**Kick-off memo: steerable wireless camera backpack for a beetle**

Our field biology group wants to see what a walking darkling beetle sees. They need a wireless camera that the beetle carries on its back and that can look left and right without the beetle turning.

**What it must do**
- Pan 30° each way on level ground, in five positions 15° apart. A 15° step takes no more than 1 s.
- Hold any position for a minute, within 3°, with no power going to the pan drive.
- Send 160 × 120 pixel images to a phone in the 2.4 GHz band, at up to 5 frames a second.
- Run 2.1 hours on a charge at 5 frames a second. Camera and radio together may draw 18 mW.
- Charge on the beetle, from our chargers for single 3.7 V lithium cells.
- Switch fully off by hand. Allow for a 3 N push.

**What it must fit**
- Mass: 1 g at most, everything included.
- Room: 22 mm long, 19 mm wide and 12 mm above the crown of the wing cases, with the camera anywhere in its travel.
- The lens must see over the beetle's head, so its centre sits at least 7 mm above the crown.
- Seat: just behind the thorax the crown is level over about 4 mm across and 6 mm along. To the beetle's right the wing case then falls away at 8.5° for another 6 mm. The unit is glued on.

**Where it works**
Dry ground, indoors and out, in bright sun. No rain or immersion.

**Numbers**
Ten units a year. Aim for €600 each in parts and shop time. Processes and suppliers are open.

The designer's answer:

## What one gram and 2.1 hours leave us

The cell comes first. I estimate 5.3 mA for streaming at 5 frames a second, and budget 6 mA with panning. That takes 6 mA × 2.1 h × 1.1 = 13.9 mAh, with a tenth to spare because the 6 mA is unmeasured. A 12 mAh lithium polymer cell, 10 mm long, would last 12 / 6 = 2.0 h: short. Mine is 12 mm long. In proportion it holds 12 × 12 / 10 = 14.4 mAh, and I count on 14. With its protection and tape it weighs about 0.55 g, over half the allowance. Its maker has to confirm capacity and weight. The extra 2 mm lie to the beetle's right, within the width that the saddle takes anyway.

The loads are small, except for the hand. The head weighs about 30 mg and the whole unit about 9 mN. The 3 N push on the switch is some 330 times that, and it sizes the mount.

## Looking sideways without a motor

| Option | At the brief's limits | Verdict |
|---|---|---|
| Fixed camera, wider view | A 70° field plus 60° of pan is 130°: 1.9 times the pixel columns in every frame, for the same detail | Radio energy exceeds the cell |
| Shape-memory wire | A 25 µm wire takes about 45 mA to stay hot: 14 mAh lasts 19 min | Can't hold an angle |
| Piezo bender | Holds its angle by stored charge, but moves only tenths of a millimetre | Chosen, with a linkage |

The bender has two PZT-5H plates, 0.1 mm thick, on a 0.03 mm brass core that is also the middle electrode. At 210 V one plate shortens by 320 pm/V × 210 V / 0.1 mm = 0.067%. That gives a curvature of 0.0043 per mm. Over 8.5 mm of free plate and 0.95 mm of stiff tip, the end moves about 0.19 mm each way. I estimate 0.042 N at stall, with the give of the frame.

## Turning 0.1 mm into 30°

The tip pushes a short link, and the link turns a crank that carries the camera. Thirty degrees take lever × sin 30° of travel. Force falls as travel rises, so torque at full pan peaks where the lever is about equal to the free travel. Mine is 0.206 mm: the crank's 0.18 mm thickness plus film and glue lines.

- **Available at 30°:** 0.042 N × (1 − 0.103 / 0.195) × 0.206 mm × cos 30° = 3.5 µN·m.
- **Needed at 30°:** an estimated 2.7 to 3.6 µN·m to bend the films and the camera's tail.
- **With a 0.3 mm lever:** only 2.5 µN·m would be left.

Pins can't serve as bearings here: 0.01 mm of play on this lever is 2.8° of slop. One 6 µm PET film forms all three flexures, each with 0.15 mm of free film. Bent evenly through 30°, it strains by 0.003 × 0.52 / 0.15 = 1.0%; uneven bending may bring that to 1.7%. The link should buckle at about 0.076 N, 1.8 times the stall force.

Front plate, link plate and tip plate are cut from one card and bonded to the flat film over two pins. The hinge is then cut free and folded shut round the crank's outer edge. The crank's thickness sets the lever, so no one has to position two pivots 0.2 mm apart.

## An arm above the boards

The bender could lie on the deck, but then it would take board area and put the lens too low. I raise it on two 0.3 mm carbon rods, 8.1 mm apart, with a slanted third rod against sideways lean. The frame's underside clears the converter's inductor by 1.25 mm, and the lens sits 8.35 mm above the crown.

The frame is a channel, open toward the bender: a 0.1 mm web between 0.25 mm flanges. At stall the bender's root feels 0.042 N × 9.45 mm = 0.40 N·mm. Stiff cheeks pass this into the flanges, which see about 6 MPa at their weakest section.

## Mount, cell and switch

The cell lies across the beetle on a strip, a pad and a thin saddle. Radio and boost boards lie side by side on an insulating deck above it. Stacked boards would be narrower, but would bury the solder joints.

A four-way header with its third pin pulled, and a jumper, are both switch and charging port. A slide switch would still need charging contacts. The cell's poles are on the outer pins, 3.81 mm apart, so a jumper of 1.27 mm pitch can't short them. The deck's front curls down over the cell's shoulder, and an epoxy bed ties the header to it. A 3 N push, 1.05 mm out, bends a section 2.54 × 1.75 mm, if only the bed under the jumper counts: 2.4 MPa.

The empty place is the charging port's key. Three pins in an even row would take a plug either way round, and a charger put on backwards can make the cell burst or burn. The charging plug is a four-way socket with its third hole filled flush. Turned round, the filled hole meets the switched pin before any contact reaches a pole. Only the plug's end contacts are wired, so a plug set one place aside can't reach both poles. Each charger gets such a plug, and its polarity is checked with a meter before it first meets a cell.

The switch stands 5.0 mm to the beetle's right, so the saddle's single wing goes down that side, to resist the roll. The push also lands 2.3 mm ahead of the saddle, so the glue must hold the rear down. The pad's glue, 3.0 × 5.5 mm, feels 14.7 / 8.25 from roll + 15.2 / 15.1 from pitch − 3 / 16.5 = 2.6 MPa of tension at its rear left corner. The wing, below it, can't relieve that.

## Ten units a year: one laser, few stocks

Even a €6,000 mould would add €600 to each of the first year's units, the whole cost aim. So the structure is flat pieces from one sheet laser. Carbon fibre sheet would be stiffer, but it conducts, and this arm carries 210 V. Phenolic laminate insulates and is cheap to scrap. Openings are cut 0.2 mm oversize where glue takes up the scatter, and with 0.05 mm of play a side where they locate a piece.

| Pieces | Material | Process |
|---|---|---|
| Pad, strip, frame, hinge plates, crank and its bar, bender's end pieces, optics mounts | Phenolic laminate | Laser; lens seat then drilled to 1.55 mm |
| Saddle, deck | PET sheet | Laser, bent warm |
| Flexure film, window films, solder covers | PET film | Laser; flexure film folded warm |
| Bender core | Brass C260 shim | Laser |
| Radio, boost and camera boards, tail tab | FR4 | Etched; components reflowed |
| Aerial | Copper wire, 0.3 mm | Bent |
| Posts, brace, camera rods | Carbon fibre rod | Bought to length |
| Cell, piezo plates, sensor, lens, header, jumper, inductor | – | Bought |

The boards under ball-grid chips have four layers and are 0.25 mm thick; the boost board has two and is 0.1 mm.

## Holding and sharing the charge

A converter on the boost board makes up to 210 V. Two transistor switches tie the core to that rail or to ground. With everything off, the charge stays and holds the angle. Each plate is a capacitor of about 3.4 nF (11.4 mm², 0.1 mm thick, relative permittivity 3,400). At 5 µA a full 210 V swing takes 2 × 3.4 nF × 210 V / 5 µA = 0.29 s. A step from 30° back to 15° also lowers the rail by about half. It stores 0.6 mJ, so that takes 27 nF × 105 V / 5 µA = 0.57 s.

## Wires that don't steer the head

A stiff cable would outpull the bender. The camera's tail is therefore slit into nine strands on 7.5 µm polyimide, about 10 mm long and heat-set to their loop at pan zero. They end on a small tab on the arm, and nine enamelled wires go on to the radio board. Six more wires join the boards, three reach the bender and two leave the header.

## Sharp image, no stray sun

The lens slides 0.05 mm each way in its drilled seat and is glued when the live image is sharp. A spacer masks the glass round the image. A square cap with a 0.35 mm aperture keeps out side light.

## Order of work

1. Populate the boards; fit and pot the aerial.
2. Bond the bender and solder its leads; laminate and fold the hinge.
3. Build the frame round the bender's root and glue on the hinge. The bender's tip is glued last, with the crank held straight.
4. Finish and focus the head on the bench.
5. Glue boards and header to the deck, then add posts, arm and brace. Slide the head on along the films' stiff direction, and solder the wires.
6. Test through the header, away from the cell.
7. Glue saddle, pad, strip and cell together, add the deck, and solder the cell's leads. Push on the jumper and calibrate the five angles.

Glued joints aren't serviceable. The header and the wires' lands on the radio and boost boards stay within reach.

## Check against the brief

| Target | Verdict |
|---|---|
| ±30° on level ground | To be tested: 3.5 µN·m against 2.7 to 3.6, so short at the top of the estimate; the tail's strands must then get longer, and so softer |
| 15° step within 1 s | To be tested: full swing estimated at 0.29 s, lowering the rail at 0.57 s |
| Hold 1 min within 3°, unpowered | To be tested: estimated loss 2° |
| 160 × 120 at 5 frames/s, 2.4 GHz | To be tested; aerial trimmed on each unit |
| 2.1 h | To be tested: 14 / 5.3 = 2.6 h with the head held, and 14 / 6 = 2.3 h at the 6 mA budgeted with panning |
| Camera and radio, 18 mW | To be tested: 5.3 mA × 2.8 V = 15 mW at their regulated supply; 20 mW leaves the cell, a miss if the limit counts there. The field group has to say; at the cell, the draw must fall to 18 / 3.7 = 4.86 mA |
| Charge on the beetle, 3.7 V | Contacts: met, on the outer pins with the jumper off, and keyed by the empty place and the plug's filled hole. To be tested: whether our chargers go low enough for a 14 mAh cell; if not, they need a lower current setting before the first charge |
| Off by hand, 3 N | Off: met. Strength: header bed 2.4 MPa, pad's glue 2.6 MPa; pad, pouch and beetle bonds to be tested, and the pad widened if its glue lets go |
| 1 g | Budget 0.84 g, perhaps 0.91 g with all glue and wire; to be weighed |
| 22 × 19 × 12 mm | Met: about 19.6 × 16.7 × 10.6 mm over the full sweep |
| Lens 7 mm above crown | Met: 8.35 mm |
| Seat on the wing cases | Met: seat 3.7 × 5.5 mm, wing 5.4 mm at 8.5°, both to the middle of the bend |
| Dry ground, bright sun | Stray light to be tested; nothing is sealed |
| €600 | Not costed: parts and shop hours are still to be priced; served by no tooling, one laser and mostly stock parts |

Weak spots that remain:
- On a beetle lying on its side, the head's weight adds 30 mg × 9.81 × 4.4 mm = 1.3 µN·m, and full pan against it is out of reach. The brief asks for level ground only.
- Film life at 1.7% strain is unproven. A hinge has to be cycled, and its free film lengthened if it cracks.
- The run time depends on firmware that switches on the controller's own step-down converter. It must be running when the current is measured.
- With the lens focused fully forward, its 0.05 mm gap to the aperture plate closes. The cap's walls must become 0.05 mm taller.

One is a hazard and stays open: a four-way socket with its third hole open would still go on backwards. The header needs a shroud that refuses it, which isn't in the model yet. Until then, only the plug with the filled hole may charge a cell, on the bench or on the beetle.

design.py (build123d, millimetres) builds the pieces and their assembly, and ends with product, the parts list, where each made piece names the folder of its shop programs. Its other words: bodies: what moves as one, the first standing still; joins: how the copies of a body hold; joints: a tree, each at 0 in the pose drawn; holds_by: the pair that keeps a setting, or hand, or load; stops: copies that meet at the end of a range; loops: pins that close a linkage; order: each copy with the way it comes from, and how far; show: about six seconds of the product at work; stands: false if it is held, hung or bolted down; mounted: what a wall, door or bench holds; comes_out: pulls right out; flexes: a piece that bends as the hinge; yearly: how many are made in a year; spec: the ratings, loads, sizes and flows of such a product; drives: what moves each axis; tools: tool points with their payload; harnesses: wires and cables with their ends, holds and runs, cut to length. Part 1 of 2:

FILE: design.py
"""Steerable wireless camera backpack for a darkling beetle. The camera looks along -y; +x is the beetle's left."""

from math import atan2, cos, degrees, radians, sin, sqrt, tan

from build123d import *


# Stock
SHEET = 0.1
PANE, FILM = 0.025, 0.006
ROD_D = 0.3  # pultruded carbon rod
FLEX_T = 0.1
BOARD_T = 0.25  # circuits under ball grids take four layers
PLAY = 0.05  # beside a rod or a pin
FIT = 0.2  # a laser-cut opening is so much larger than what is set and glued in it

# Mount
SADDLE_T, SADDLE_TOP, SADDLE_R = 0.2, 1.0, 2.0
SADDLE_X, SADDLE_Y = (-1.7, 2.0), (-3.4, 2.1)  # the level seat; its one wing runs down the beetle's right wing case
WING_ANGLE = 8.5
WING_L = (SADDLE_TOP - SADDLE_T) / sin(radians(WING_ANGLE))
PAD_X, PAD_T = (-1.6, 1.4), 0.5  # a rigid spacer, as long as the saddle
STRIP_X, STRIP_Y, STRIP_T = (-2.0, 2.0), (-4.4, 8.4), 0.3
STRIP_Z = SADDLE_TOP + PAD_T

# Cell of size 300912 (3 x 9 x 12, and its folded side seals), lying across the beetle
CELL_X, CELL_Y, CELL_W, CELL_T, CELL_R, CELL_END_R = (-6.9, 5.1), 0.35, 9.7, 3.0, 1.4, 0.9
TAPE_X, TAPE_T, TAPE_END_R = (-6.3, 6.0), 0.05, 1.0  # it runs on under the deck
GUARD_SIZE = (0.7, 7.0, 1.8)  # protection module under the tape
CELL_Z = STRIP_Z + STRIP_T + TAPE_T + CELL_T / 2

# Deck: an insulating sheet. Its apron curls down over the cell's shoulder and carries the header
DECK_T, DECK_X, DECK_Y = 0.1, (-6.2, 6.2), (-3.4, 7.1)
APRON_X, APRON_DROP, APRON_CORNER_R = (-7.0, 0.7), 0.45, 6.0  # the apron backs the header's whole bed
RELIEF_W, RELIEF_L = 0.5, 0.1  # beside the curl, under the boost board
APRON_Y, APRON_R = CELL_Y - CELL_W / 2 + CELL_R, CELL_R + TAPE_T
APRON_ARC = radians(90) * (APRON_R + DECK_T / 2)
APRON_L = APRON_ARC + APRON_DROP
DECK_Z = CELL_Z + CELL_T / 2 + TAPE_T
DECK_TOP = DECK_Z + DECK_T
CELL_FRONT = CELL_Y - CELL_W / 2 - TAPE_T

# Pin header and jumper, standard 1.27 pitch with 0.4 square pins
PITCH, PIN_W, PIN_UP, PIN_DOWN, PIN_TIP = 1.27, 0.4, 3.0, 2.3, 0.12
HEADER_WAYS, HEADER_D, HEADER_H, HEADER_NOTCH = 4, 2.1, 1.0, 0.15  # the third way has no pin: it keys the charging plug
HEADER_X, HEADER_Z, HEADER_BACK = -3.735, DECK_Z - HEADER_H, CELL_FRONT - DECK_T
BED_H = 0.85  # epoxy up the header's back
HEADER_Y = HEADER_BACK - HEADER_D / 2
LEDGE_L, LEDGE_ROOT_H, LEDGE_TIP_H = 1.55, 0.9, 0.25  # the epoxy runs on under the header and round its pins
PIN_X = {"plus": HEADER_X - 1.5 * PITCH, "switched": HEADER_X - PITCH / 2, "minus": HEADER_X + 1.5 * PITCH}  # the jumper can't span the cell's poles
JUMPER_D, JUMPER_H, JUMPER_Z = 1.3, 3.0, 6.8
GRIP_Z, GRIP_DEPTH = (1.9, 2.6), 0.1
DIMPLE_W, DIMPLE_DEPTH = 0.55, 0.05  # in the cap's top, over each pin
CLIP_T, CLIP_H, CLIP_BITE, PIN_ROOM = 0.1, 1.8, 0.01, 2.6
JUMPER_GRIP = HEADER_Z + HEADER_H + PIN_UP - JUMPER_Z

# Boards on the deck
RADIO_X, RADIO_Y, RADIO_STEP, RADIO_SPLAY = (-5.8, -0.1), (-2.2, 7.55), (0.4, 0.6), (1.0, 2.8)
BOOST_X, BOOST_Y = (0.1, DECK_X[1]), (DECK_Y[0], 8.2)
BOARD_CORNER = 0.4
RADIO_TOP, BOOST_TOP = DECK_TOP + BOARD_T, DECK_TOP + FLEX_T
COIL_AT, COIL_D, COIL_H, COIL_CHEEK, COIL_HUB_D, WINDING_D = (4.55, 6.6), 3.0, 1.6, 0.4, 1.2, 2.6

# Aerial
AERIAL_AT, AERIAL_D = (-3.8, 6.6), 0.3
HELIX_R, HELIX_PITCH, AERIAL_BEND_R, AERIAL_FOOT = 0.5, 0.35, 0.45, 0.3
TUNING_R, TUNING_TURNS, TUNING_START = 1.15, 2, 250  # two of the three turns fill the bead, and tune the whip to 2.45 GHz
HELIX_BENDS = ((TUNING_START, HELIX_R), (360 * TUNING_TURNS, TUNING_R), (360 - TUNING_START, HELIX_R))  # each as (degrees, radius)
WHIP_FOOT, WHIP_LEGS, WHIP_BEND_R = 0.75, ((1.7, 18), (0.9, -16)), 1.0  # each leg as (length, lean toward +x)
BEAD_AT, BEAD_D, BEAD_H, BEAD_SPREAD = (0.25, 0.5), 3.0, 1.75, 0.1  # about the helix; the drop spreads where it meets the board
LOBE_AT, LOBE_D, LOBE_H = (-0.65, 0.75, 0.65), 1.5, 1.0  # where the drop has run to one side

# Posts and brace
POST_X, FRONT_POST_Y, REAR_POST_Y = 1.7, -2.4, 5.7
FRONT_POST_L, REAR_POST_L = 6.4, 6.2
POST_YS, POST_HOLE = (FRONT_POST_Y, REAR_POST_Y), ROD_D + 2 * PLAY
BRACE_FOOT_X, BRACE_ANGLE, BRACE_L = -2.15, 54, 7.2
BRACE_Y, BRACE_FOOT_Z = REAR_POST_Y + ROD_D + PLAY / 2, ROD_D / 2 * cos(radians(BRACE_ANGLE))
KNOT_Z = RADIO_TOP + BRACE_FOOT_Z + (POST_X - BRACE_FOOT_X) * tan(radians(BRACE_ANGLE))  # where the brace crosses the rear post

# Fillets of epoxy that show, as (diameter at the foot, diameter at the top, height)
POST_FILLET, ROD_FILLET = (1.0, 0.75, 0.9), (0.9, 0.4, 1.0)
DROP_D, HEAD_DROP_H, FOOT_DROP_L = 0.85, 1.15, 1.2  # the drops at the ends of the brace

# Frame: a channel that is open toward the bimorph
ARM_Z, WEB_H, FLANGE_T = 9.0, 1.6, 0.25
FRAME_H = WEB_H + 2 * FLANGE_T
WEB_X = POST_X + ROD_D / 2
FRAME_REAR = 7.8
WEB_WINDOWS, WINDOW_H = ((-2.1, 0.7), (1.2, 5.3)), 1.0
TAB_YS, TAB_L = (-0.6, 4.2), 0.8
LEG_W, LUG_RAIL = 0.45, 0.25  # the web's legs stand on the board beside the posts, and the flanges' lugs slip over both
NOSE_H, NOSE_L, HEEL_L = 0.6, 0.8, 0.3
FLANGE_FRONT_W, FLANGE_REAR_W = 0.85, 1.1
TOE_W, TOE_X = 0.4, 2.25  # each flange's toe clocks the front plate
FLANGE_WINDOWS, FLANGE_RAIL = ((1.2, 3.6), (3.85, 5.4)), 0.3
EAR_W, EAR_Y, EAR_RAIL = 1.0, (6.5, 7.5), 0.22
EAR_WINDOW = (EAR_Y[0] + EAR_RAIL, EAR_Y[1] - EAR_RAIL)
PLATE_X = WEB_X - 0.5  # inner edge of the front and root plates
FRAME_TOP = ARM_Z + FRAME_H / 2

# Bimorph: both plates are poled toward +x, and bonded to the core with conductive epoxy; tip pieces, root pieces and cheeks insulate
PIEZO_X = 3.2
PZT_T, CORE_T = 0.1, 0.03
PZT_Y, TIP_H, SHOULDER_H = (-2.4, 6.1), 0.6, 1.8  # the free, tapered length
TANG_END = 7.4  # the plates run on so far into the clamp
TAIL_H, TAIL_END = 0.9, 8.75
CHEEK_T, CHEEK_NOSE, CHEEK_WINDOW_H = 0.2, 0.25, 0.7
TIP_LAP = 0.8
BIMORPH_T = CORE_T + 2 * PZT_T
LEAD_Y, CORE_LEAD_Y, CORE_LEAD_HOLE = 6.85, 8.3, 0.45  # the leads are soldered through the windows of cheeks and root pieces
LEAD_HOLE = 0.4  # the inner lead's way out

# Hinge: one laminate. Front, link and tip plate come from one card and lie on one side of a single film, the crank on its other side.
# It is laid up flat on two pins, pressed, cut free, and folded shut round the crank's outer edge
PAN_X, PAN_Y, PAN_RANGE = 4.3, -3.7, 30
GAP = 0.15  # free film in each flexure
BOND = 0.01  # pressed glue line between a film and a plate
LEAF_T, CRANK_T = 0.13, 0.18  # with its glue lines, the crank's thickness is its lever: about 4,900 rad/m
FILM_SEAT = FILM / 2 + BOND  # from the middle of a film to a plate
LINK_Y = PAN_Y + CRANK_T + 2 * FILM_SEAT
LINK_L, TIP_PLATE_X = 0.65, 2.85
HINGE_H, CRANK_X = 3.2, 5.0
FLARE_X, STEP_X = 3.3, 3.8  # where the tip plate and the front plate reach the hinge's full height
TENON_H, TENON_L = 1.0, 0.2  # the crank's, through the crank bar
FOLD_R, FOLD_X = CRANK_T / 2 + BOND, 4.88  # the film's fold
HAUNCH_H = 1.8  # the crank reaches the bar through a window in the fold
FRONT_WINDOWS, FRONT_WINDOW_H = ((2.6, 3.05), (3.45, 3.9)), 0.7
FRAME_FRONT = PAN_Y - FILM_SEAT
HINGE_REAR = LINK_Y + FILM_SEAT + LEAF_T
TIP_PIVOT_X = PAN_X - LINK_L
GUSSET_D, GUSSET_T = 1.35, 0.8  # a bead of epoxy in the front plate's step stiffens the hinge's fixed leaf
GUSSET_AT = (3.45, FRAME_FRONT - 0.25, FRAME_TOP + 0.4)
SEAM_D, SEAM_L, SEAM_RISE = 0.6, 1.9, 15  # it runs out along the plate's top edge, over the flange's toe
SEAM_AT = (2.75, FRAME_FRONT - 0.15, FRAME_TOP + 0.15)
# At 210 V a plate shortens by 0.067% (d31 = 320 pm/V): the free tip moves 0.195, and stalls in its frame at 0.042 N; the link buckles at 0.076 N.
TIP_TRAVEL = 0.12  # each way
BEND_RANGE = degrees(atan2(TIP_TRAVEL, PZT_Y[1] - LINK_Y))

# Head
ROD_SPAN, CAMERA_ROD_L = 2.9, 4.3
BAR_W, BAR_Y = 0.9, (PAN_Y + LINK_Y) / 2
ROD_SEAT_L, GROOVE_W, GROOVE_RAIL = 1.3, 0.2, 0.22  # each rod lies on the two edges of a slot in the crank bar, and stops at its end
ROD_X = CRANK_X + SHEET + sqrt(ROD_D**2 - GROOVE_W**2) / 2
ROD_REAR = BAR_Y + BAR_W / 2 - GROOVE_RAIL
ROOT_DROP_D, ROOT_DROP_L = 0.64, 1.3  # epoxy over each rod's end
EYE_X, EYE_Z = 5.75, 9.15
CAMERA_BACK = ROD_REAR - CAMERA_ROD_L
CAMERA_OUTLINE = [(2.15, 1.9), (-2.6, 1.9), (-2.9, 1.6), (-2.9, 1.15), (-3.4, 0.65), (-3.4, -0.55), (-3.15, -0.8),
                  (-3.15, -1.85), (-2.9, -2.1), (-1.8, -2.1), (-1.55, -2.35), (0.95, -2.35), (1.55, -1.75), (2.15, -1.75)]  # about the optical axis
SENSOR_W, SENSOR_H, SENSOR_T = 2.55, 2.3, 0.7
CAP_W, CAP_WALL_H, CAP_TAB_W, APERTURE_D = 2.3, 0.6, 1.2, 0.35  # the aperture stands 0.05 before the lens: 70 degrees of field fill the sensor
LENS_D, LENS_T, LENS_R = 1.5, 0.8, 0.85  # stock plano-convex lens, focal length 1
LENS_SPACER_T, LENS_SPACER_BORE, HOLDER_T, LENS_SEAT_D = 0.2, 1.4, 0.3, 1.55
FOCUS_TRAVEL = 0.05  # each way: the lens slides in its drilled seat, and is glued when the live image is sharp
SENSOR_Y = CAMERA_BACK - BOARD_T
HOLDER_Y = SENSOR_Y - SENSOR_T - LENS_SPACER_T
LENS_Y, CAP_Y = HOLDER_Y - FOCUS_TRAVEL, HOLDER_Y - HOLDER_T

# The camera's tail, a flat band that is slit between its traces, and the solder tab at its end, which droops from the edge of the top flange
STRAND_W, STRAND_PITCH, LAP_T = 0.11, 0.16, 0.06  # a strand lies so high in its solder
STRAND_T = 0.0075  # its polyimide, thin enough for the bimorph to bend all nine
STRAND_L, STRAND_GAIN = 10.0, 0.15  # the band is etched on an arc, so each strand is longer than the one above it
TAB_DROOP, TAB_BED_L = 12, 0.8
TAB_PLACE = Location((WEB_X, 0, FRAME_TOP), (0, -TAB_DROOP, 0))
TAIL_TAB_X, TAIL_TAB_Y = (-3.6, TAB_BED_L), (-1.85, 0.6)  # about that edge
NECK_AT, TAB_AT = (-2.4, 0.05), (-1.4, -1.34)  # the middle of the tail's lands, on the camera board and on the tab
NECK_COVER = [(-3.4, 0.6), (-2.9, 1.0), (-2.7, 1.0)]  # coverlay, bonded over the tail's flared end on the camera board
TAB_COVER = ((-3.3, 0.5), (TAIL_TAB_Y[0], -1.3))  # and on the tab

# Solder lands for the wires, as reference: (net, x, y) on their board
SIGNALS = ("+2V8", "GND", "SCL", "SDA", "MCLK", "PCLK", "FVLD", "LVLD", "D0")
CONTROLS = ("DOWN", "SENSE", "UP", "PWM", "GND", "+2V8")
TAIL_NETS = ("GND", "+2V8", *SIGNALS[2:])  # from the tail's upper edge down
TAIL_PITCH, TAB_PITCH, RADIO_PITCH = 0.2, 0.39, 0.35
CONTROL_YS = (-2.5, 1.9, 1.15, 5.0, 4.25, 5.75)
STRAND_STEPS = [len(TAIL_NETS) // 2 - k for k in range(len(TAIL_NETS))]  # from the middle strand
CAMERA_LANDS = {f"J{1 + k}": (net, NECK_AT[0], NECK_AT[1] + STRAND_STEPS[k] * TAIL_PITCH) for k, net in enumerate(TAIL_NETS)}
TAB_LANDS = {f"J{first + k}": (net, TAB_AT[0] + STRAND_STEPS[k] * TAB_PITCH, y) for first, y in ((1, TAB_AT[1]), (11, -0.2)) for k, net in enumerate(TAIL_NETS)}
RADIO_ROW = [f"J{k}" for k in (3, 4, 5, 6, 7, 8, 1, 9, 11, 12, 13, 14, 2, 15, 16)]
RADIO_NETS = {**{f"J{1 + k}": net for k, net in enumerate(SIGNALS)}, **{f"J{11 + k}": net for k, net in enumerate(CONTROLS)}}
RADIO_LANDS = {**{ref: (RADIO_NETS[ref], -0.65, 1.25 + k * RADIO_PITCH) for k, ref in enumerate(RADIO_ROW)}, "J20": ("VBAT", -5.38, -1.1)}
BOOST_LANDS = {**{f"J{11 + k}": (net, 0.76, CONTROL_YS[k]) for k, net in enumerate(CONTROLS)}, "J20": ("GND", 0.76, -1.45),
               **{f"J{1 + k}": (net, 5.53, 0.9 - 1.2 * k) for k, net in enumerate(("HV", "CORE", "GND"))}}  # on the open edge, clear of the arm

UP = (Align.CENTER, Align.CENTER, Align.MIN)


def between(a, b):
    """The corners of the rectangle that spans a across and b up."""
    return [(a[0], b[0]), (a[1], b[0]), (a[1], b[1]), (a[0], b[1])]


def about(size, middle=0.0):
    return (middle - size / 2, middle + size / 2)


def mirrored(*upper):
    """A closed outline from its upper half, which runs from left to right."""
    return [(u, -v) for u, v in upper] + list(reversed(upper))


def plate(outline, thickness=SHEET, tabs=(), windows=(), holes=(), corner=0.0):
    """A flat piece: outline with chamfered corners, plus tabs, less windows and round holes (centre, diameter)."""
    with BuildPart() as part:
        with BuildSketch() as sketch:
            Polygon(*outline, align=None)
            if corner:
                chamfer(sketch.vertices(), corner)
            for tab in tabs:
                Polygon(*tab, align=None)
            for window in windows:
                Polygon(*window, align=None, mode=Mode.SUBTRACT)
            for centre, diameter in holes:
                with Locations(centre):
                    Circle(diameter / 2, mode=Mode.SUBTRACT)
        extrude(amount=thickness)
    return part.part


# ---------------------------------------------------------------- mount, cell and deck


def make_saddle():
    (knee, edge), seat, a = SADDLE_X, SADDLE_TOP - SADDLE_T, radians(WING_ANGLE)
    tip = knee - WING_L * cos(a)
    with BuildPart() as part:
        with BuildSketch(Plane.XZ.offset(-SADDLE_Y[1])) as section:
            Polygon((tip, 0), (knee, seat), (edge, seat), (edge, SADDLE_TOP), (knee - SADDLE_T * tan(a / 2), SADDLE_TOP),
                    (tip - SADDLE_T * sin(a), SADDLE_T * cos(a)), align=None)
            fillet(section.vertices().sort_by_distance((knee, SADDLE_TOP))[0], SADDLE_R + SADDLE_T)
            fillet(section.vertices().sort_by_distance((knee, seat))[0], SADDLE_R)
        extrude(amount=SADDLE_Y[1] - SADDLE_Y[0])
    return part.part


def make_mount_pad():
    return plate(between(PAD_X, SADDLE_Y), PAD_T)


def make_mount_strip():
    return plate(between(STRIP_X, STRIP_Y), STRIP_T)


def make_cell():
    with BuildPart() as part:
        with BuildSketch(Plane.YZ.offset(CELL_X[0])):
            RectangleRounded(CELL_W, CELL_T, CELL_R)
        extrude(amount=CELL_X[1] - CELL_X[0])
        fillet(part.faces().sort_by(Axis.X)[0].edges(), CELL_END_R)
    return part.part


def make_cell_protection():
    with BuildPart() as part:
        Box(*GUARD_SIZE, align=(Align.MIN, Align.CENTER, Align.CENTER))
    return part.part


def make_cell_tape():
    with BuildPart() as room:
        with BuildSketch(Plane.YZ.offset(CELL_X[0])):
            RectangleRounded(CELL_W, CELL_T, CELL_R)
        extrude(amount=TAPE_X[1] - TAPE_T - CELL_X[0])
        fillet(room.faces().sort_by(Axis.X)[-1].edges(), TAPE_END_R - TAPE_T)
    with BuildPart() as part:
        with BuildSketch(Plane.YZ.offset(TAPE_X[0])):
            RectangleRounded(CELL_W + 2 * TAPE_T, CELL_T + 2 * TAPE_T, CELL_R + TAPE_T)
        extrude(amount=TAPE_X[1] - TAPE_X[0])
        fillet(part.faces().sort_by(Axis.X)[-1].edges(), TAPE_END_R)
        add(room.part, mode=Mode.SUBTRACT)
    return part.part


def apron_edge(run):
    """The apron's rounded edge, so far along the sheet from the start of the curl."""
    return APRON_X[0] + APRON_CORNER_R - sqrt(APRON_CORNER_R**2 - run**2)


DECK_OUTLINE = [(APRON_X[1], APRON_Y + RELIEF_L), (APRON_X[1] + RELIEF_W, APRON_Y + RELIEF_L), (APRON_X[1] + RELIEF_W, DECK_Y[0]),
                (DECK_X[1], DECK_Y[0]), (DECK_X[1], DECK_Y[1]), (DECK_X[0], DECK_Y[1]), (APRON_X[0], APRON_Y)]


def make_deck():
    axis_z, mean_r = -APRON_R, APRON_R + DECK_T / 2
    with BuildPart() as corner:
        for run in (k * APRON_L / 12 for k in range(-1, 14)):
            a, fall = min(run, APRON_ARC) / mean_r, max(run - APRON_ARC, 0)
            with BuildSketch(Plane((0, APRON_Y - mean_r * sin(a), axis_z + mean_r * cos(a) - fall), x_dir=(1, 0, 0), z_dir=(0, -cos(a), -sin(a)))):
                Polygon(*between((APRON_X[0] - 2 * FIT, apron_edge(run)), about(3 * DECK_T)), align=None)
        loft()
    with BuildPart() as part:
        with BuildSketch(Plane.YZ.offset(APRON_X[1])):
            with Locations((APRON_Y, axis_z)):
                Circle(APRON_R + DECK_T)
                Circle(APRON_R, mode=Mode.SUBTRACT)
                Rectangle(CELL_T, CELL_T, align=(Align.MAX, Align.MIN), mode=Mode.INTERSECT)
            Polygon(*between((CELL_FRONT - DECK_T, CELL_FRONT), (axis_z - APRON_DROP, axis_z)), align=None)
        extrude(amount=APRON_X[0] - FIT - APRON_X[1])
        add(corner.part, mode=Mode.SUBTRACT)
        add(plate([(APRON_X[1], APRON_Y), *DECK_OUTLINE], DECK_T))
    return part.part


def make_header_bed():
    """Epoxy that fills the wedge between apron and header. A push of 3 N on the jumper stresses it by 2.4 MPa."""
    tip, foot, axis_z = HEADER_BACK - LEDGE_L, HEADER_Z - LEDGE_ROOT_H, DECK_Z - APRON_R
    with BuildPart() as part:
        with BuildSketch(Plane.YZ.offset(HEADER_X)):
            Polygon((tip, HEADER_Z), (tip, HEADER_Z - LEDGE_TIP_H), (CELL_FRONT - DECK_T, foot), (CELL_FRONT - DECK_T, axis_z), (APRON_Y, axis_z),
                    (APRON_Y, HEADER_Z + BED_H), (HEADER_BACK, HEADER_Z + BED_H), (HEADER_BACK, HEADER_Z), align=None)
            with Locations((APRON_Y, axis_z)):
                Circle(APRON_R + DECK_T, mode=Mode.SUBTRACT)
        extrude(amount=HEADER_WAYS * PITCH / 2, both=True)
        with Locations(*((x, HEADER_Y, foot) for x in PIN_X.values())):
            Box(PIN_W, PIN_W, LEDGE_ROOT_H, align=UP, mode=Mode.SUBTRACT)
    return part.part


# ---------------------------------------------------------------- power switch


def make_header_body():
    with BuildPart() as part:
        with BuildSketch(mode=Mode.PRIVATE) as segment:
            Rectangle(PITCH, HEADER_D)
            chamfer(segment.vertices(), HEADER_NOTCH)
            Rectangle(PIN_W, PIN_W, mode=Mode.SUBTRACT)
        with BuildSketch():
            with GridLocations(PITCH, 0, HEADER_WAYS, 1):
                add(segment.sketch)
        extrude(amount=HEADER_H)
    return part.part


def make_header_pin():
    with BuildPart() as part:
        with Locations((0, 0, -PIN_DOWN)):
            Box(PIN_W, PIN_W, PIN_DOWN + HEADER_H + PIN_UP, align=UP)
        chamfer(part.edges().filter_by(Axis.Z, reverse=True), PIN_TIP)
    return part.part


def make_jumper_cap():
    with BuildPart() as part:
        Box(2 * PITCH, JUMPER_D, JUMPER_H, align=UP)
        fillet(part.edges(), GRIP_DEPTH)
        with BuildSketch(Plane.XY.offset(GRIP_Z[0])):
            Rectangle(3 * PITCH, 2 * JUMPER_D)
            RectangleRounded(2 * (PITCH - GRIP_DEPTH), JUMPER_D - 2 * GRIP_DEPTH, GRIP_DEPTH, mode=Mode.SUBTRACT)
        extrude(amount=GRIP_Z[1] - GRIP_Z[0], mode=Mode.SUBTRACT)
        with BuildSketch(Plane.XY.offset(JUMPER_H)):
            with GridLocations(PITCH, 0, 2, 1):
                Rectangle(DIMPLE_W, DIMPLE_W)
        extrude(amount=-DIMPLE_DEPTH, mode=Mode.SUBTRACT)
        Box(PITCH + PIN_W + 2 * (PLAY + CLIP_T), PIN_W + 2 * CLIP_T, CLIP_H, align=UP, mode=Mode.SUBTRACT)
        Box(PITCH + PIN_W + 2 * PLAY, PIN_W + PLAY, PIN_ROOM, align=UP, mode=Mode.SUBTRACT)
    return part.part


def make_jumper_clip():
    sockets = [between(about(PIN_W - 2 * CLIP_BITE, x), about(PIN_W - 2 * CLIP_BITE)) for x in about(PITCH)]
    return plate(between(about(PITCH + PIN_W + 2 * (PLAY + CLIP_T)), about(PIN_W + 2 * CLIP_T)), CLIP_H, windows=sockets)


# ---------------------------------------------------------------- boards, inductor and aerial


def make_radio_board():
    (left, right), (front, rear), (inset, step), c = RADIO_X, RADIO_Y, RADIO_STEP, BOARD_CORNER
    return plate([(left + c, front), (right - inset - c, front), (right - inset, front + c), (right - inset, step), (right, step + inset),
                  (right, rear - c), (right - c, rear), (left + RADIO_SPLAY[0], rear), (left, rear - RADIO_SPLAY[1]), (left, front + c)], BOARD_T)


def make_boost_board():
    return plate(between(BOOST_X, BOOST_Y), FLEX_T, corner=BOARD_CORNER, holes=[((POST_X, y), POST_HOLE) for y in POST_YS])


def make_camera_board():
    return plate(CAMERA_OUTLINE, BOARD_T)


def make_tail_tab():
    return plate(between(TAIL_TAB_X, TAIL_TAB_Y), FLEX_T, corner=BOARD_CORNER / 2)


def make_tab_bed():
    """The wedge of epoxy between the top flange and the drooping tab."""
    a = radians(TAB_DROOP)
    with BuildPart() as part:
        with BuildSketch(Plane.XZ.offset(FIT - TAIL_TAB_Y[1])):
            Polygon((0, 0), (TAB_BED_L * cos(a), 0), (TAB_BED_L * cos(a), TAB_BED_L * sin(a)), align=None)
        extrude(amount=TAIL_TAB_Y[1] - TAIL_TAB_Y[0] - 2 * FIT)
    return part.part


def make_neck_cover():
    return plate([(x, y + NECK_AT[1]) for x, y in mirrored(*NECK_COVER)], PANE)


def make_tab_cover():
    return plate(between(*TAB_COVER), PANE)


def make_inductor_core():
    with BuildPart() as part:
        with BuildSketch(Plane.XZ) as section:
            Polygon(*between((0, COIL_D / 2), (0, COIL_H)), align=None)
            Polygon(*between((COIL_HUB_D / 2, COIL_D), (COIL_CHEEK, COIL_H - COIL_CHEEK)), align=None, mode=Mode.SUBTRACT)
            fillet(section.vertices().group_by(Axis.X)[-1], COIL_CHEEK / 4)
        revolve(axis=Axis.Z)
    return part.part


def make_inductor_winding():
    with BuildPart() as part:
        with BuildSketch(Plane.XZ) as section:
            Polygon(*between((COIL_HUB_D / 2, WINDING_D / 2), (COIL_CHEEK, COIL_H - COIL_CHEEK)), align=None)
            fillet(section.vertices().group_by(Axis.X)[-1], COIL_CHEEK / 2)
        revolve(axis=Axis.Z)
    return part.part


def drop(height, diameter=DROP_D):
    """A drop of glue, flattened or drawn out along z."""
    with BuildPart() as part:
        with BuildSketch(Plane.XZ):
            Ellipse(diameter / 2, height / 2)
            split(bisect_by=Plane.YZ)
        revolve(axis=Axis.Z)
    return part.part


def helix_slope(radius):
    return atan2(HELIX_PITCH, radians(360) * radius)


def wound_on(wire, angle, radius):
    """The stretch of helix that goes on from a wire's end."""
    heading, slope = wire % 1, helix_slope(radius)
    outward = heading.cross(Vector(0, 0, 1)).normalized()
    axis = heading * sin(slope) + outward.cross(heading) * cos(slope)
    base = Plane(wire @ 1 - outward * radius, x_dir=outward, z_dir=axis)
    return base.location * Helix(HELIX_PITCH, HELIX_PITCH * angle / 360, radius, mode=Mode.PRIVATE)


def make_aerial():
    """A foot that lies on its land, three turns and a kinked whip, in one wire."""
    slope = helix_slope(HELIX_R)
    with BuildPart() as part:
        with BuildLine() as path:
            turns = foot = Line((HELIX_R, -AERIAL_FOOT * cos(slope), AERIAL_D / 2), (HELIX_R, 0, AERIAL_D / 2 + AERIAL_FOOT * sin(slope)))
            for angle, radius in HELIX_BENDS:
                turns = wound_on(turns, angle, radius)
                add(turns)
            knee = TangentArc(turns @ 1, turns @ 1 + Vector(0, 1 - sin(slope), cos(slope)) * AERIAL_BEND_R, tangent=turns % 1)
            corners = [knee @ 1, knee @ 1 + Vector(0, 0, WHIP_FOOT)]
            for length, lean in WHIP_LEGS:
                corners.append(corners[-1] + Vector(sin(radians(lean)), 0, cos(radians(lean))) * length)
            FilletPolyline(*corners, radius=WHIP_BEND_R)
        with BuildSketch(Plane(foot @ 0, z_dir=foot % 0)):
            Circle(AERIAL_D / 2)
        sweep(path=path.wire())
    return part.part


def make_aerial_bead():
    """The flat drop of cyanoacrylate that pots the helix and the foot of the whip."""
    with BuildPart() as part:
        with Locations((*BEAD_AT, (BEAD_H - BEAD_SPREAD) / 2)):
            add(drop(BEAD_H + BEAD_SPREAD, BEAD_D))
        with Locations(LOBE_AT):
            add(drop(LOBE_H, LOBE_D))
        split(bisect_by=Plane.XY)
        add(make_aerial(), mode=Mode.SUBTRACT)
    return part.part


# ---------------------------------------------------------------- rods, and the epoxy round their ends


def rod(length):
    with BuildPart() as part:
        Cylinder(ROD_D / 2, length, align=UP)
    return part.part


def make_front_post():
    return rod(FRONT_POST_L)


def make_rear_post():
    return rod(REAR_POST_L)


def make_camera_rod():
    return rod(CAMERA_ROD_L)


def make_brace():
    return rod(BRACE_L)


def make_rod_fillet():
    foot, top, height = ROD_FILLET
    with BuildPart() as part:
        with BuildSketch(Plane.XZ):
            with BuildLine():
                Polyline((top / 2, height), (0, height), (0, 0), (foot / 2, 0))
                TangentArc((top / 2, height), (foot / 2, 0), tangent=(0, -1))
            make_face()
        revolve(axis=Axis.Z)
        Hole(ROD_D / 2)
    return part.part


def make_post_fillet():
    """It wraps the post and the web's leg."""
    foot, top, height = POST_FILLET
    with BuildPart() as part:
        Cone(foot / 2, top / 2, height, align=UP)
        with BuildSketch():
            Circle(ROD_D / 2)
            Polygon(*between((0, ROD_D / 2), about(ROD_D / 2)), align=None)
            Polygon(*between((ROD_D / 2, ROD_D / 2 + SHEET), about(LEG_W)), align=None)
        extrude(amount=height, mode=Mode.SUBTRACT)
    return part.part


BRACE_LEAN = (0, 90 - BRACE_ANGLE, 0)


def make_rod_root_drop():
    """It beds a camera rod's end on the crank bar; the rod runs along z."""
    with BuildPart() as part:
        with Locations((0, 0, ROOT_DROP_L / 2 - GROOVE_RAIL)):
            add(drop(ROOT_DROP_L, ROOT_DROP_D))
        split(bisect_by=Plane.YZ.offset(CRANK_X + SHEET - ROD_X))
        add(make_camera_rod(), mode=Mode.SUBTRACT)
    return part.part


def make_brace_foot_drop():
    with BuildPart() as part:
        with Locations(Location((0, 0, BRACE_FOOT_Z), BRACE_LEAN)):
            add(drop(2 * FOOT_DROP_L))
            add(make_brace(), mode=Mode.SUBTRACT)
        split(bisect_by=Plane.XY)
    return part.part


def make_brace_head_drop():
    """It wraps the brace and the rear post where they cross."""
    with BuildPart() as part:
        add(drop(HEAD_DROP_H))
        with Locations((0, (REAR_POST_Y - BRACE_Y) / 2, 0), Location((0, (BRACE_Y - REAR_POST_Y) / 2, 0), BRACE_LEAN)):
            Cylinder(ROD_D / 2, 2 * HEAD_DROP_H, mode=Mode.SUBTRACT)
    return part.part


# ---------------------------------------------------------------- frame


def make_frame_web():
    tabs = [between(about(TAB_L, y), about(FRAME_H)) for y in TAB_YS]
    tabs += [between(about(LEG_W, y), (BOOST_TOP - ARM_Z, -WEB_H / 2)) for y in POST_YS]
    tabs.append(between((FRAME_FRONT - NOSE_L, FRAME_REAR + HEEL_L), about(NOSE_H)))
    return plate(between((FRAME_FRONT, FRAME_REAR), about(WEB_H)), tabs=tabs, windows=[between(y, about(WINDOW_H)) for y in WEB_WINDOWS])


def make_web_film():
    return plate(between((WEB_WINDOWS[0][0] - FLANGE_RAIL, WEB_WINDOWS[-1][1] + FLANGE_RAIL), about(WEB_H - FIT)), PANE)


def flange_edge(y):
    """The free edge of a flange, which widens toward the root."""
    return WEB_X + FLANGE_FRONT_W + (FLANGE_REAR_W - FLANGE_FRONT_W) * (y - FRAME_FRONT) / (PZT_Y[1] - FRAME_FRONT)


def flange_pane(y, rail):
    return [(WEB_X + rail, y[0]), (flange_edge(y[0]) - rail, y[0]), (flange_edge(y[1]) - rail, y[1]), (WEB_X + rail, y[1])]


def flange(posts, ear):
    """Its wide rear end grips the bimorph's root; it has a lug for each of these posts."""
    jaw_x, jaw_y = PIEZO_X + BIMORPH_T / 2 + CHEEK_T, PZT_Y[1] + SHEET
    outline = [(WEB_X, FRAME_FRONT), (flange_edge(FRAME_FRONT), FRAME_FRONT), (flange_edge(jaw_y), jaw_y), (jaw_x, jaw_y), (jaw_x, FRAME_REAR), (WEB_X, FRAME_REAR)]
    windows = [flange_pane(y, FLANGE_RAIL) for y in (*FLANGE_WINDOWS, EAR_WINDOW)]
    windows += [between((PLATE_X, WEB_X + SHEET), about(TAB_L + FIT, y)) for y in TAB_YS]
    eye = (POST_X - POST_HOLE / 2, WEB_X + SHEET)
    windows += [between(eye, about(LEG_W + 2 * PLAY, y)) for y in posts]
    tabs = [between((eye[0] - LUG_RAIL, WEB_X), about(LEG_W + 2 * (PLAY + LUG_RAIL), y)) for y in posts]
    tabs += [between((PLATE_X, WEB_X), (FRAME_FRONT, FRONT_POST_Y)), between(about(TOE_W, TOE_X), (FRAME_FRONT - LEAF_T, FRAME_FRONT))]
    if ear:
        tabs.append(between((PIEZO_X, jaw_x + EAR_W), EAR_Y))
        windows.append(between((jaw_x + EAR_RAIL, jaw_x + EAR_W - EAR_RAIL), EAR_WINDOW))
    return plate(outline, FLANGE_T, tabs=tabs, windows=windows)


def make_top_flange():
    return flange([FRONT_POST_Y], ear=False)


def make_bottom_flange():
    return flange(POST_YS, ear=True)


def make_flange_film():
    return plate(flange_pane((FLANGE_WINDOWS[0][0] - FLANGE_RAIL, EAR_Y[1]), SHEET + 2 * PANE), PANE)


def web_slot():
    return between(about(SHEET + FIT, WEB_X + SHEET / 2), about(NOSE_H + FIT))


def make_root_plate():
    return plate(between((PLATE_X, PIEZO_X + (BIMORPH_T + FIT) / 2 + FLANGE_RAIL), about(FRAME_H)),
                 windows=[web_slot(), between(about(BIMORPH_T + FIT, PIEZO_X), about(TAIL_H + FIT))],
                 holes=[(((WEB_X + PIEZO_X) / 2, 0), LEAD_HOLE)])


def front_outline(left, right, height):
    return mirrored((left, height / 2), (STEP_X, height / 2), (STEP_X, HINGE_H / 2), (right, HINGE_H / 2))


def make_front_plate():
    notches = [between(about(TOE_W + 2 * PLAY, TOE_X), about(2 * FLANGE_T, z)) for z in about(FRAME_H)]
    return plate(front_outline(PLATE_X, PAN_X - GAP / 2, FRAME_H), LEAF_T,
                 windows=[web_slot(), *notches, *(between(x, about(FRONT_WINDOW_H)) for x in FRONT_WINDOWS)])


def make_hinge_bead():
    """It stays clear of the flexure's gap and of the link behind it."""
    with BuildPart() as part:
        with Locations(Location(GUSSET_AT, (90, 0, 0))):
            add(drop(GUSSET_T, GUSSET_D))
        with Locations(Location(SEAM_AT, (0, 90 - SEAM_RISE, 0))):
            add(drop(SEAM_L, SEAM_D))
        with Locations((0, PAN_Y, FRAME_TOP)):
            Box(STEP_X, GUSSET_T, GUSSET_D, align=(Align.MIN, Align.MIN, Align.MAX), mode=Mode.SUBTRACT)
        with BuildSketch(crosswise(PAN_Y + FILM / 2)):
            Polygon(*front_outline(PLATE_X, PAN_X, FRAME_H), align=None)
        extrude(amount=FILM + BOND + LEAF_T, mode=Mode.SUBTRACT)
    return part.part


# ---------------------------------------------------------------- bimorph

TIP_EDGE = [(HINGE_REAR, SHOULDER_H / 2), (PZT_Y[0], TIP_H / 2)]
TANG_EDGE = [(PZT_Y[1], WEB_H / 2), (TANG_END, WEB_H / 2)]
ROOT_EDGE = [(FRAME_REAR, WEB_H / 2), (FRAME_REAR, TAIL_H / 2), (TAIL_END, TAIL_H / 2)]


def make_bimorph_core():
    return plate(mirrored(*TIP_EDGE, TANG_EDGE[0], *ROOT_EDGE), CORE_T)


def make_piezo_plate():
    return plate(mirrored(TIP_EDGE[-1], *TANG_EDGE), PZT_T)


def make_tip_piece():
    return plate(mirrored(*TIP_EDGE), PZT_T)


def make_tip_cheek():
    """It bridges the butt joint between tip piece and piezo plate."""
    return plate(mirrored(*TIP_EDGE, (PZT_Y[0] + TIP_LAP, TIP_H / 2)))


def make_root_piece():
    """It backs the core to its end."""
    return plate(mirrored(TANG_EDGE[-1], *ROOT_EDGE), PZT_T, holes=[((CORE_LEAD_Y, 0), CORE_LEAD_HOLE)])


def make_root_cheek():
    """It covers a piezo plate's tang, and takes the bending moment into the flanges."""
    return plate(mirrored((PZT_Y[1], CHEEK_NOSE), (PZT_Y[1] + CHEEK_NOSE, WEB_H / 2), (FRAME_REAR, WEB_H / 2)), CHEEK_T,
                 windows=[between(EAR_WINDOW, about(CHEEK_WINDOW_H))])


# ---------------------------------------------------------------- flexure linkage


def link_outline(right):
    return mirrored((TIP_PLATE_X, WEB_H / 2 - FIT), (FLARE_X, HINGE_H / 2), (right, HINGE_H / 2))


PAN_LEAF = front_outline(FRONT_WINDOWS[0][0] - FIT, FOLD_X, WEB_H - FIT)  # it goes on behind the front plate's windows, to end between the flanges
LINK_LEAF = link_outline(FOLD_X)


def make_link_flexure():
    """All three flexures. Its rear leaf lies on z = 0."""
    with BuildPart() as part:
        with BuildSketch(Plane.XZ):
            with Locations((FOLD_X, FILM + FOLD_R)):
                Circle(FOLD_R + FILM)
                Circle(FOLD_R, mode=Mode.SUBTRACT)
            split(bisect_by=Plane.YZ.offset(FOLD_X))
        extrude(amount=HINGE_H / 2, both=True)
        with Locations((FOLD_X, 0, FOLD_R)):
            Box(4 * FOLD_R, HAUNCH_H + FIT, 4 * FOLD_R, mode=Mode.SUBTRACT)
        add(plate(LINK_LEAF, FILM))
        with Locations((0, 0, FILM + 2 * FOLD_R)):
            add(plate(PAN_LEAF, FILM))
    return part.part


def make_tip_plate():
    """The bimorph's tip is glued to it last, with the head held straight: that takes up the scatter of all cut sizes."""
    return plate(link_outline(TIP_PIVOT_X - GAP / 2), LEAF_T)


def make_link_plate():
    return plate(between((TIP_PIVOT_X + GAP / 2, PAN_X - GAP / 2), about(HINGE_H)), LEAF_T)


def make_crank():
    tabs = [between((FOLD_X, CRANK_X), about(HAUNCH_H)), between((CRANK_X, CRANK_X + TENON_L), about(TENON_H))]
    return plate(between((PAN_X + GAP / 2, FOLD_X), about(HINGE_H)), CRANK_T, tabs=tabs)


def make_crank_bar():
    rear = BAR_Y + BAR_W / 2
    seats = [between((rear - ROD_SEAT_L, rear), about(GROOVE_W + 2 * GROOVE_RAIL, z)) for z in about(ROD_SPAN)]
    grooves = [between((rear - ROD_SEAT_L, ROD_REAR), about(GROOVE_W, z)) for z in about(ROD_SPAN)]
    mortise = between(about(CRANK_T + 2 * PLAY, BAR_Y), about(TENON_H + 2 * PLAY))
    return plate(between(about(BAR_W, BAR_Y), about(HINGE_H)), tabs=seats, windows=[*grooves, mortise])


# ---------------------------------------------------------------- optics

CAP_SQUARE = between(about(CAP_W), about(CAP_W))
SENSOR_OUTLINE = between(about(SENSOR_W), about(SENSOR_H))


def make_image_sensor():
    return plate(SENSOR_OUTLINE, SENSOR_T)


def make_lens_spacer():
    """It masks all of the sensor's cover glass round the image."""
    return plate(SENSOR_OUTLINE, LENS_SPACER_T, holes=[((0, 0), LENS_SPACER_BORE)])


def make_lens_holder():
    return plate(SENSOR_OUTLINE, HOLDER_T, holes=[((0, 0), LENS_SEAT_D)])


def make_lens():
    with BuildPart() as part:
        with BuildSketch(Plane.XZ):
            with Locations((0, LENS_T - LENS_R)):
                Circle(LENS_R)
            Polygon(*between((0, LENS_D / 2), (0, LENS_D)), align=None, mode=Mode.INTERSECT)
        revolve(axis=Axis.Z)
    return part.part


def make_cap_wall():
    return plate(between(about(CAP_W), (-CAP_WALL_H, 0)), tabs=[between(about(CAP_TAB_W), (-CAP_WALL_H - SHEET, 0))])


def make_cap_side():
    return plate(between((-CAP_WALL_H, 0), about(CAP_W - 2 * SHEET)))


def make_aperture_plate():
    return plate(CAP_SQUARE, windows=[between(about(CAP_TAB_W + FIT), about(2 * SHEET, z)) for z in about(CAP_W)], holes=[((0, 0), APERTURE_D)])


# ---------------------------------------------------------------- places


def lengthwise(x, y=0.0, z=ARM_Z):
    """A plate that stands along the arm; it grows from x toward +x."""
    return Plane((x, y, z), x_dir=(0, 1, 0), z_dir=(1, 0, 0)).location


def crosswise(y, x=0.0, z=ARM_Z):
    """A plate that stands across the arm; it grows from y toward the front."""
    return Plane((x, y, z), x_dir=(1, 0, 0), z_dir=(0, -1, 0)).location


def on_eye(y):
    return crosswise(y, EYE_X, EYE_Z)


CORE_FACES = [lengthwise(PIEZO_X - BIMORPH_T / 2), lengthwise(PIEZO_X + CORE_T / 2)]
TIP_FACES, ROOT_FACES = ([lengthwise(x - t / 2) for x in about(BIMORPH_T + t, PIEZO_X)] for t in (SHEET, CHEEK_T))

if __name__ == "__main__":
    pin, flange_film, tip_cheek = make_header_pin(), make_flange_film(), make_tip_cheek()
    piezo_plate, tip_piece, root_piece, root_cheek = make_piezo_plate(), make_tip_piece(), make_root_piece(), make_root_cheek()
    post_fillet, rod_fillet, rod_root_drop = make_post_fillet(), make_rod_fillet(), make_rod_root_drop()
    camera_rod, cap_wall, cap_side = make_camera_rod(), make_cap_wall(), make_cap_side()
    assembly = Compound(children=[
        Location() * make_saddle(),  # Saddle-1
        Location((0, 0, SADDLE_TOP)) * make_mount_pad(),  # Mount pad-1
        Location((0, 0, STRIP_Z)) * make_mount_strip(),  # Mount strip-1
        Location((0, CELL_Y, CELL_Z)) * make_cell(),  # Cell-1
        Location((CELL_X[1], CELL_Y, CELL_Z)) * make_cell_protection(),  # Cell protection-1
        Location((0, CELL_Y, CELL_Z)) * make_cell_tape(),  # Cell tape-1
        Location((0, 0, DECK_Z)) * make_deck(),  # Deck-1
        Location() * make_header_bed(),  # Header bed-1
        Location((HEADER_X, HEADER_Y, HEADER_Z)) * make_header_body(),  # Header body-1
        *[Location((x, HEADER_Y, HEADER_Z)) * pin for x in PIN_X.values()],  # Header pin
        Location((HEADER_X - PITCH, HEADER_Y, JUMPER_Z)) * make_jumper_cap(),  # Jumper cap-1
        Location((HEADER_X - PITCH, HEADER_Y, JUMPER_Z)) * make_jumper_clip(),  # Jumper clip-1
        Location((0, 0, DECK_TOP)) * make_radio_board(),  # Radio board-1
        Location((*AERIAL_AT, RADIO_TOP)) * make_aerial(),  # Aerial-1
        Location((*AERIAL_AT, RADIO_TOP)) * make_aerial_bead(),  # Aerial bead-1
        Location((0, 0, DECK_TOP)) * make_boost_board(),  # Boost board-1
        Location((*COIL_AT, BOOST_TOP)) * make_inductor_core(),  # Inductor core-1
        Location((*COIL_AT, BOOST_TOP)) * make_inductor_winding(),  # Inductor winding-1
        Location((POST_X, FRONT_POST_Y, DECK_TOP)) * make_front_post(),  # Front post-1
        Location((POST_X, REAR_POST_Y, DECK_TOP)) * make_rear_post(),  # Rear post-1
        *[Location((POST_X, y, BOOST_TOP)) * post_fillet for y in POST_YS],  # Post fillet
        Location((BRACE_FOOT_X, BRACE_Y, RADIO_TOP + BRACE_FOOT_Z), BRACE_LEAN) * make_brace(),  # Brace-1
        Location((BRACE_FOOT_X, BRACE_Y, RADIO_TOP)) * make_brace_foot_drop(),  # Brace foot drop-1
        Location((POST_X, (REAR_POST_Y + BRACE_Y) / 2, KNOT_Z)) * make_brace_head_drop(),  # Brace head drop-1
        lengthwise(WEB_X) * make_frame_web(),  # Frame web-1
        lengthwise(WEB_X + SHEET) * make_web_film(),  # Web film-1
        Location((0, 0, ARM_Z + WEB_H / 2)) * make_top_flange(),  # Top flange-1
        Location((0, 0, ARM_Z - FRAME_H / 2)) * make_bottom_flange(),  # Bottom flange-1
        *[Location((0, 0, z)) * flange_film for z in (ARM_Z + WEB_H / 2 - PANE, ARM_Z - WEB_H / 2)],  # Flange film
        crosswise(FRAME_REAR + SHEET) * make_root_plate(),  # Root plate-1
        crosswise(FRAME_FRONT) * make_front_plate(),  # Front plate-1
        Location() * make_hinge_bead(),  # Hinge bead-1
        TAB_PLACE * make_tail_tab(),  # Tail tab-1
        Location((WEB_X, 0, FRAME_TOP)) * make_tab_bed(),  # Tab bed-1
        lengthwise(PIEZO_X - CORE_T / 2) * make_bimorph_core(),  # Bimorph core-1
        *[place * piezo_plate for place in CORE_FACES],  # Piezo plate
        *[place * tip_piece for place in CORE_FACES],  # Tip piece
        *[place * tip_cheek for place in TIP_FACES],  # Tip cheek
        *[place * root_piece for place in CORE_FACES],  # Root piece
        *[place * root_cheek for place in ROOT_FACES],  # Root cheek
        crosswise(LINK_Y + FILM / 2) * make_link_flexure(),  # Link flexure-1
        crosswise(HINGE_REAR) * make_tip_plate(),  # Tip plate-1
        crosswise(HINGE_REAR) * make_link_plate(),  # Link plate-1
        crosswise(LINK_Y - FILM_SEAT) * make_crank(),  # Crank-1
        lengthwise(CRANK_X) * make_crank_bar(),  # Crank bar-1
        *[crosswise(ROD_REAR, ROD_X, z) * camera_rod for z in about(ROD_SPAN, ARM_Z)],  # Camera rod
        *[crosswise(ROD_REAR, ROD_X, z) * rod_root_drop for z in about(ROD_SPAN, ARM_Z)],  # Rod root drop
        *[Location((ROD_X, CAMERA_BACK, z), (-90, 0, 0)) * rod_fillet for z in about(ROD_SPAN, ARM_Z)],  # Rod fillet
        on_eye(CAMERA_BACK) * make_camera_board(),  # Camera board-1
        on_eye(SENSOR_Y - LAP_T) * make_neck_cover(),  # Neck cover-1
        TAB_PLACE * Location((0, 0, FLEX_T + LAP_T)) * make_tab_cover(),  # Tab cover-1
        on_eye(SENSOR_Y) * make_image_sensor(),  # Image sensor-1
        on_eye(SENSOR_Y - SENSOR_T) * make_lens_spacer(),  # Lens spacer-1
        on_eye(HOLDER_Y) * make_lens_holder(),  # Lens holder-1
        on_eye(LENS_Y) * make_lens(),  # Lens-1

        *[Location((EYE_X, CAP_Y, z - SHEET / 2)) * cap_wall for z in about(CAP_W - SHEET, EYE_Z)],  # Cap wall
        *[lengthwise(x - SHEET / 2, CAP_Y, EYE_Z) * cap_side for x in about(CAP_W - SHEET, EYE_X)],  # Cap side
        on_eye(CAP_Y - CAP_WALL_H) * make_aperture_plate(),  # Aperture plate-1
    ])


def made(name, material="phenolic laminate", finish="#26272b plastic", **more):
    return {name: {"folder": name.lower().replace(" ", "_"), "material": material, "finish": finish, **more}}


def bought(name, unit, material, finish, grams, **more):
    return {name: {"bought": unit, "material": material, "finish": finish, "grams": grams, **more}}


def carbon_rod(name, length):
    return bought(name, f"pultruded carbon fibre rod {ROD_D} x {length}", "carbon fibre", "#26272b plastic", round(length * ROD_GRAMS_PER_MM, 5))


def epoxy(name, mm3, finish="#45474e plastic"):
    return bought(name, f"epoxy resin adhesive, dispensed, {mm3} mm3", "resin", finish, round(mm3 * EPOXY_GRAMS_PER_MM3, 5))


def glued(copy, *others):
    return [[copy, other, "glue"] for other in others]


def put(way, *copies, travel=6):
    return {"put": list(copies), "from": way, "travel": travel}


def pour(*copies):
    return {"put": list(copies), "in_place": "poured"}


ROD_GRAMS_PER_MM, EPOXY_GRAMS_PER_MM3 = 0.00011, 0.00115
ABOVE, FRONT, BEHIND, LEFT, RIGHT = [0, 0, 1], [0, -1, 0], [0, 1, 0], [1, 0, 0], [-1, 0, 0]
AMBER, PALE_GLUE, PALE_FLEX, DARK_FLEX = "#d8b81c plastic", "#ddd3cf plastic", "#c4bb86", "#8f7c58"
CELL = "lithium polymer cell, size 300912, 3.7 V 14 mAh with protection circuit and leads"
HEADER = "pin header 1x4, 1.27 pitch, 1 A, third pin pulled"
JUMPER = "jumper 1.27 pitch, 1 A (power switch)"
INDUCTOR = "surface-mount drum inductor 3 x 1.6, wound to order: 10 uH, tapped 1:5"

# Rails
#   VBAT  cell, 3.7 V, 6 mA on average and 23 mA at most: red lead to the outer pin, jumper, middle pin, fine wire to the radio board.
#         The black lead returns by the inner pin. Pulling the jumper cuts everything, and parked one place further it joins nothing.
#         The cell is charged on the outer and inner pins, by a four-way plug with its third hole filled: turned round, that hole meets the middle pin.
#   +2V8  regulator on the radio board, 250 mA: controller and accelerometer up to 10 mA, camera 1 mA, converter 12 mA while it runs.
#   DEC4  the controller's own step-down converter, with two chokes on the radio board: 1.3 V, 20 mA at most, for its radio and core.
#   HV    converter on the boost board, 0 to 210 V, under 0.1 mA. The controller reads it on SENSE and stops the converter at the voltage of
#         the angle wanted; a zener limits it to about 250 V whatever PWM does. It stores 0.6 mJ, which is harmless to touch.
# Bimorph: inner plate on HV, outer plate on GND, core on the PNP and NPN switches, by three fine wires. UP or DOWN picks the side, and HV
#         the size of the angle; each switch passes 5 uA, and both together lower HV. With all off, the charge holds the angle.
# Camera: nine strands of the slit tail to the tab, and nine fine wires from there to the controller.
# Converter and switches: PWM, UP and DOWN from the controller, SENSE back to it, and their supply, by six fine wires.
PEAK_AMPS = 0.023
FINE_WIRE = {"kind": "enamelled wire AWG43 orange", "d": 0.07}
# The tail is a band of its own, etched to order; its whole ends flare to the pitch of their lands, and each is lap-soldered in one press
# It is heat-set on a form to its loop at pan 0 before it is soldered, so that it doesn't push the head aside
STRAND = {"kind": f"flat strand of a slit 9-way polyimide flex, base {STRAND_T} thick, heat-set, yellow", "d": STRAND_W}


def land(board, ref, out, **more):
    """A wire's end that lies flat on its land."""
    return {"board": f"{board}-1", "ref": ref, "by": "solder", "out": out, **more}


def lap(copy, at, out, by="solder"):
    return {"on": copy, "by": by, "at": at, "out": out}


def fine(name, start, end, way, after, amps=0.001, stock=FINE_WIRE, dressed=True):
    return {"name": name, "after": after, "ends": {"a": start, "b": end}, "runs": [{"via": ["a", *way, "b"], "dressed": dressed}],
            "cables": [{**stock, "from": "a", "to": "b", "amps": amps}]}


# The middle of the band, and the way across it
TAIL_LOOP = [((0.9, -8.0, 9.2), (0, 0, 1)), ((-0.3, -7.9, 9.2), (0, 0.1, 1)), ((-1.2, -6.7, 8.8), (0.2, 0.3, 0.9)), ((-0.7, -5.4, 8.1), (0.5, 0.3, 0.8)),
             ((0.1, -3.9, 7.5), (0.9, -0.2, 0.4)), ((0.5, -2.6, 8.2), (1, -0.1, 0.1))]


def tail_strand(k):
    """The band leaves the camera board level and on edge, turns back clear of the header, and rises to the tab."""
    step = STRAND_STEPS[k]
    neck = land("Camera board", f"J{1 + k}", [-1, 0, 0.15 + step * (STRAND_PITCH - TAIL_PITCH)])
    edge = land("Tail tab", f"J{1 + k}", [-0.25 * step, -1, -0.03 * step], exit=[0.1 - 0.08 * step, -0.3, -1], after="Tail tab-1")
    loop = [[round(p + step * STRAND_PITCH * u, 3) for p, u in zip(middle, across)] for middle, across in TAIL_LOOP]
    return fine(f"Tail {TAIL_NETS[k]}", neck, edge, [STRAND_L - step * STRAND_GAIN, *loop], "Image sensor-1", stock=STRAND, dressed=False)


def bimorph_lead(ref, out, end, way):
    """It is put on the bimorph before that goes into the frame, and on its land once the arm stands."""
    return fine(f"Bimorph {BOOST_LANDS[ref][0]}", land("Boost board", ref, out, after="@arm"), end, way, "Root cheek-2", dressed=False)


def camera_wire(k):
    net, start = TAIL_NETS[k], f"J{11 + k}"
    end = f"J{1 + SIGNALS.index(net)}"
    (x, _, z), y = (TAB_PLACE * Location((*TAB_LANDS[start][1:], FLEX_T))).position, RADIO_LANDS[end][2]
    arch = z + 0.3 + 0.2 * (k % 3)
    way = [[x - 0.2 - 0.25 * max(x, 0), 1.4, arch], [0.5 * x - 0.8, 1.9 + 0.3 * y, arch - 0.7], [0.15 * x - 1.8, 0.5 + 0.9 * y, 7.4], [-2.2, y, 6.2]]
    return fine(f"Camera {net}", land("Tail tab", start, BEHIND), land("Radio board", end, [-1, 0, 0.3]), [0, *way], "Tail tab-1")


def control_wire(k):
    ref = f"J{11 + k}"
    start, end = RADIO_LANDS[ref][2], BOOST_LANDS[ref][2]
    side = 1 if start - end > 4 else -1  # it comes to a far land from behind, and loops round to a near one
    way = [[-1.7, start - 1.1, 6.2], [-0.8, (start + end) / 2 - 0.9 + 0.8 * side, 6.9 + 0.25 * (k % 2)], [0.1, end + 1.6 * side, 6.0]]
    return fine(f"Boost {CONTROLS[k]}", land("Radio board", ref, [-0.8, -0.6, 0.15]), land("Boost board", ref, [-0.4, 0.9 * side, 0.1]),
                [0, *way], "@boost", amps=0.012)


def cell_lead(net, colour, start, pin, end, out, length, way):
    return {"name": f"Cell lead {colour}", "after": "@electronics",
            "ends": {"cell": lap("Cell tape-1", start, [0.4, -1, 0], by="lead"), "pin": lap(pin, end, out)},
            "runs": [{"via": ["cell", length, *way, "pin"], "dressed": True}], "wires": [[net, "cell.1", "pin.1", f"AWG36 {colour}", PEAK_AMPS]]}
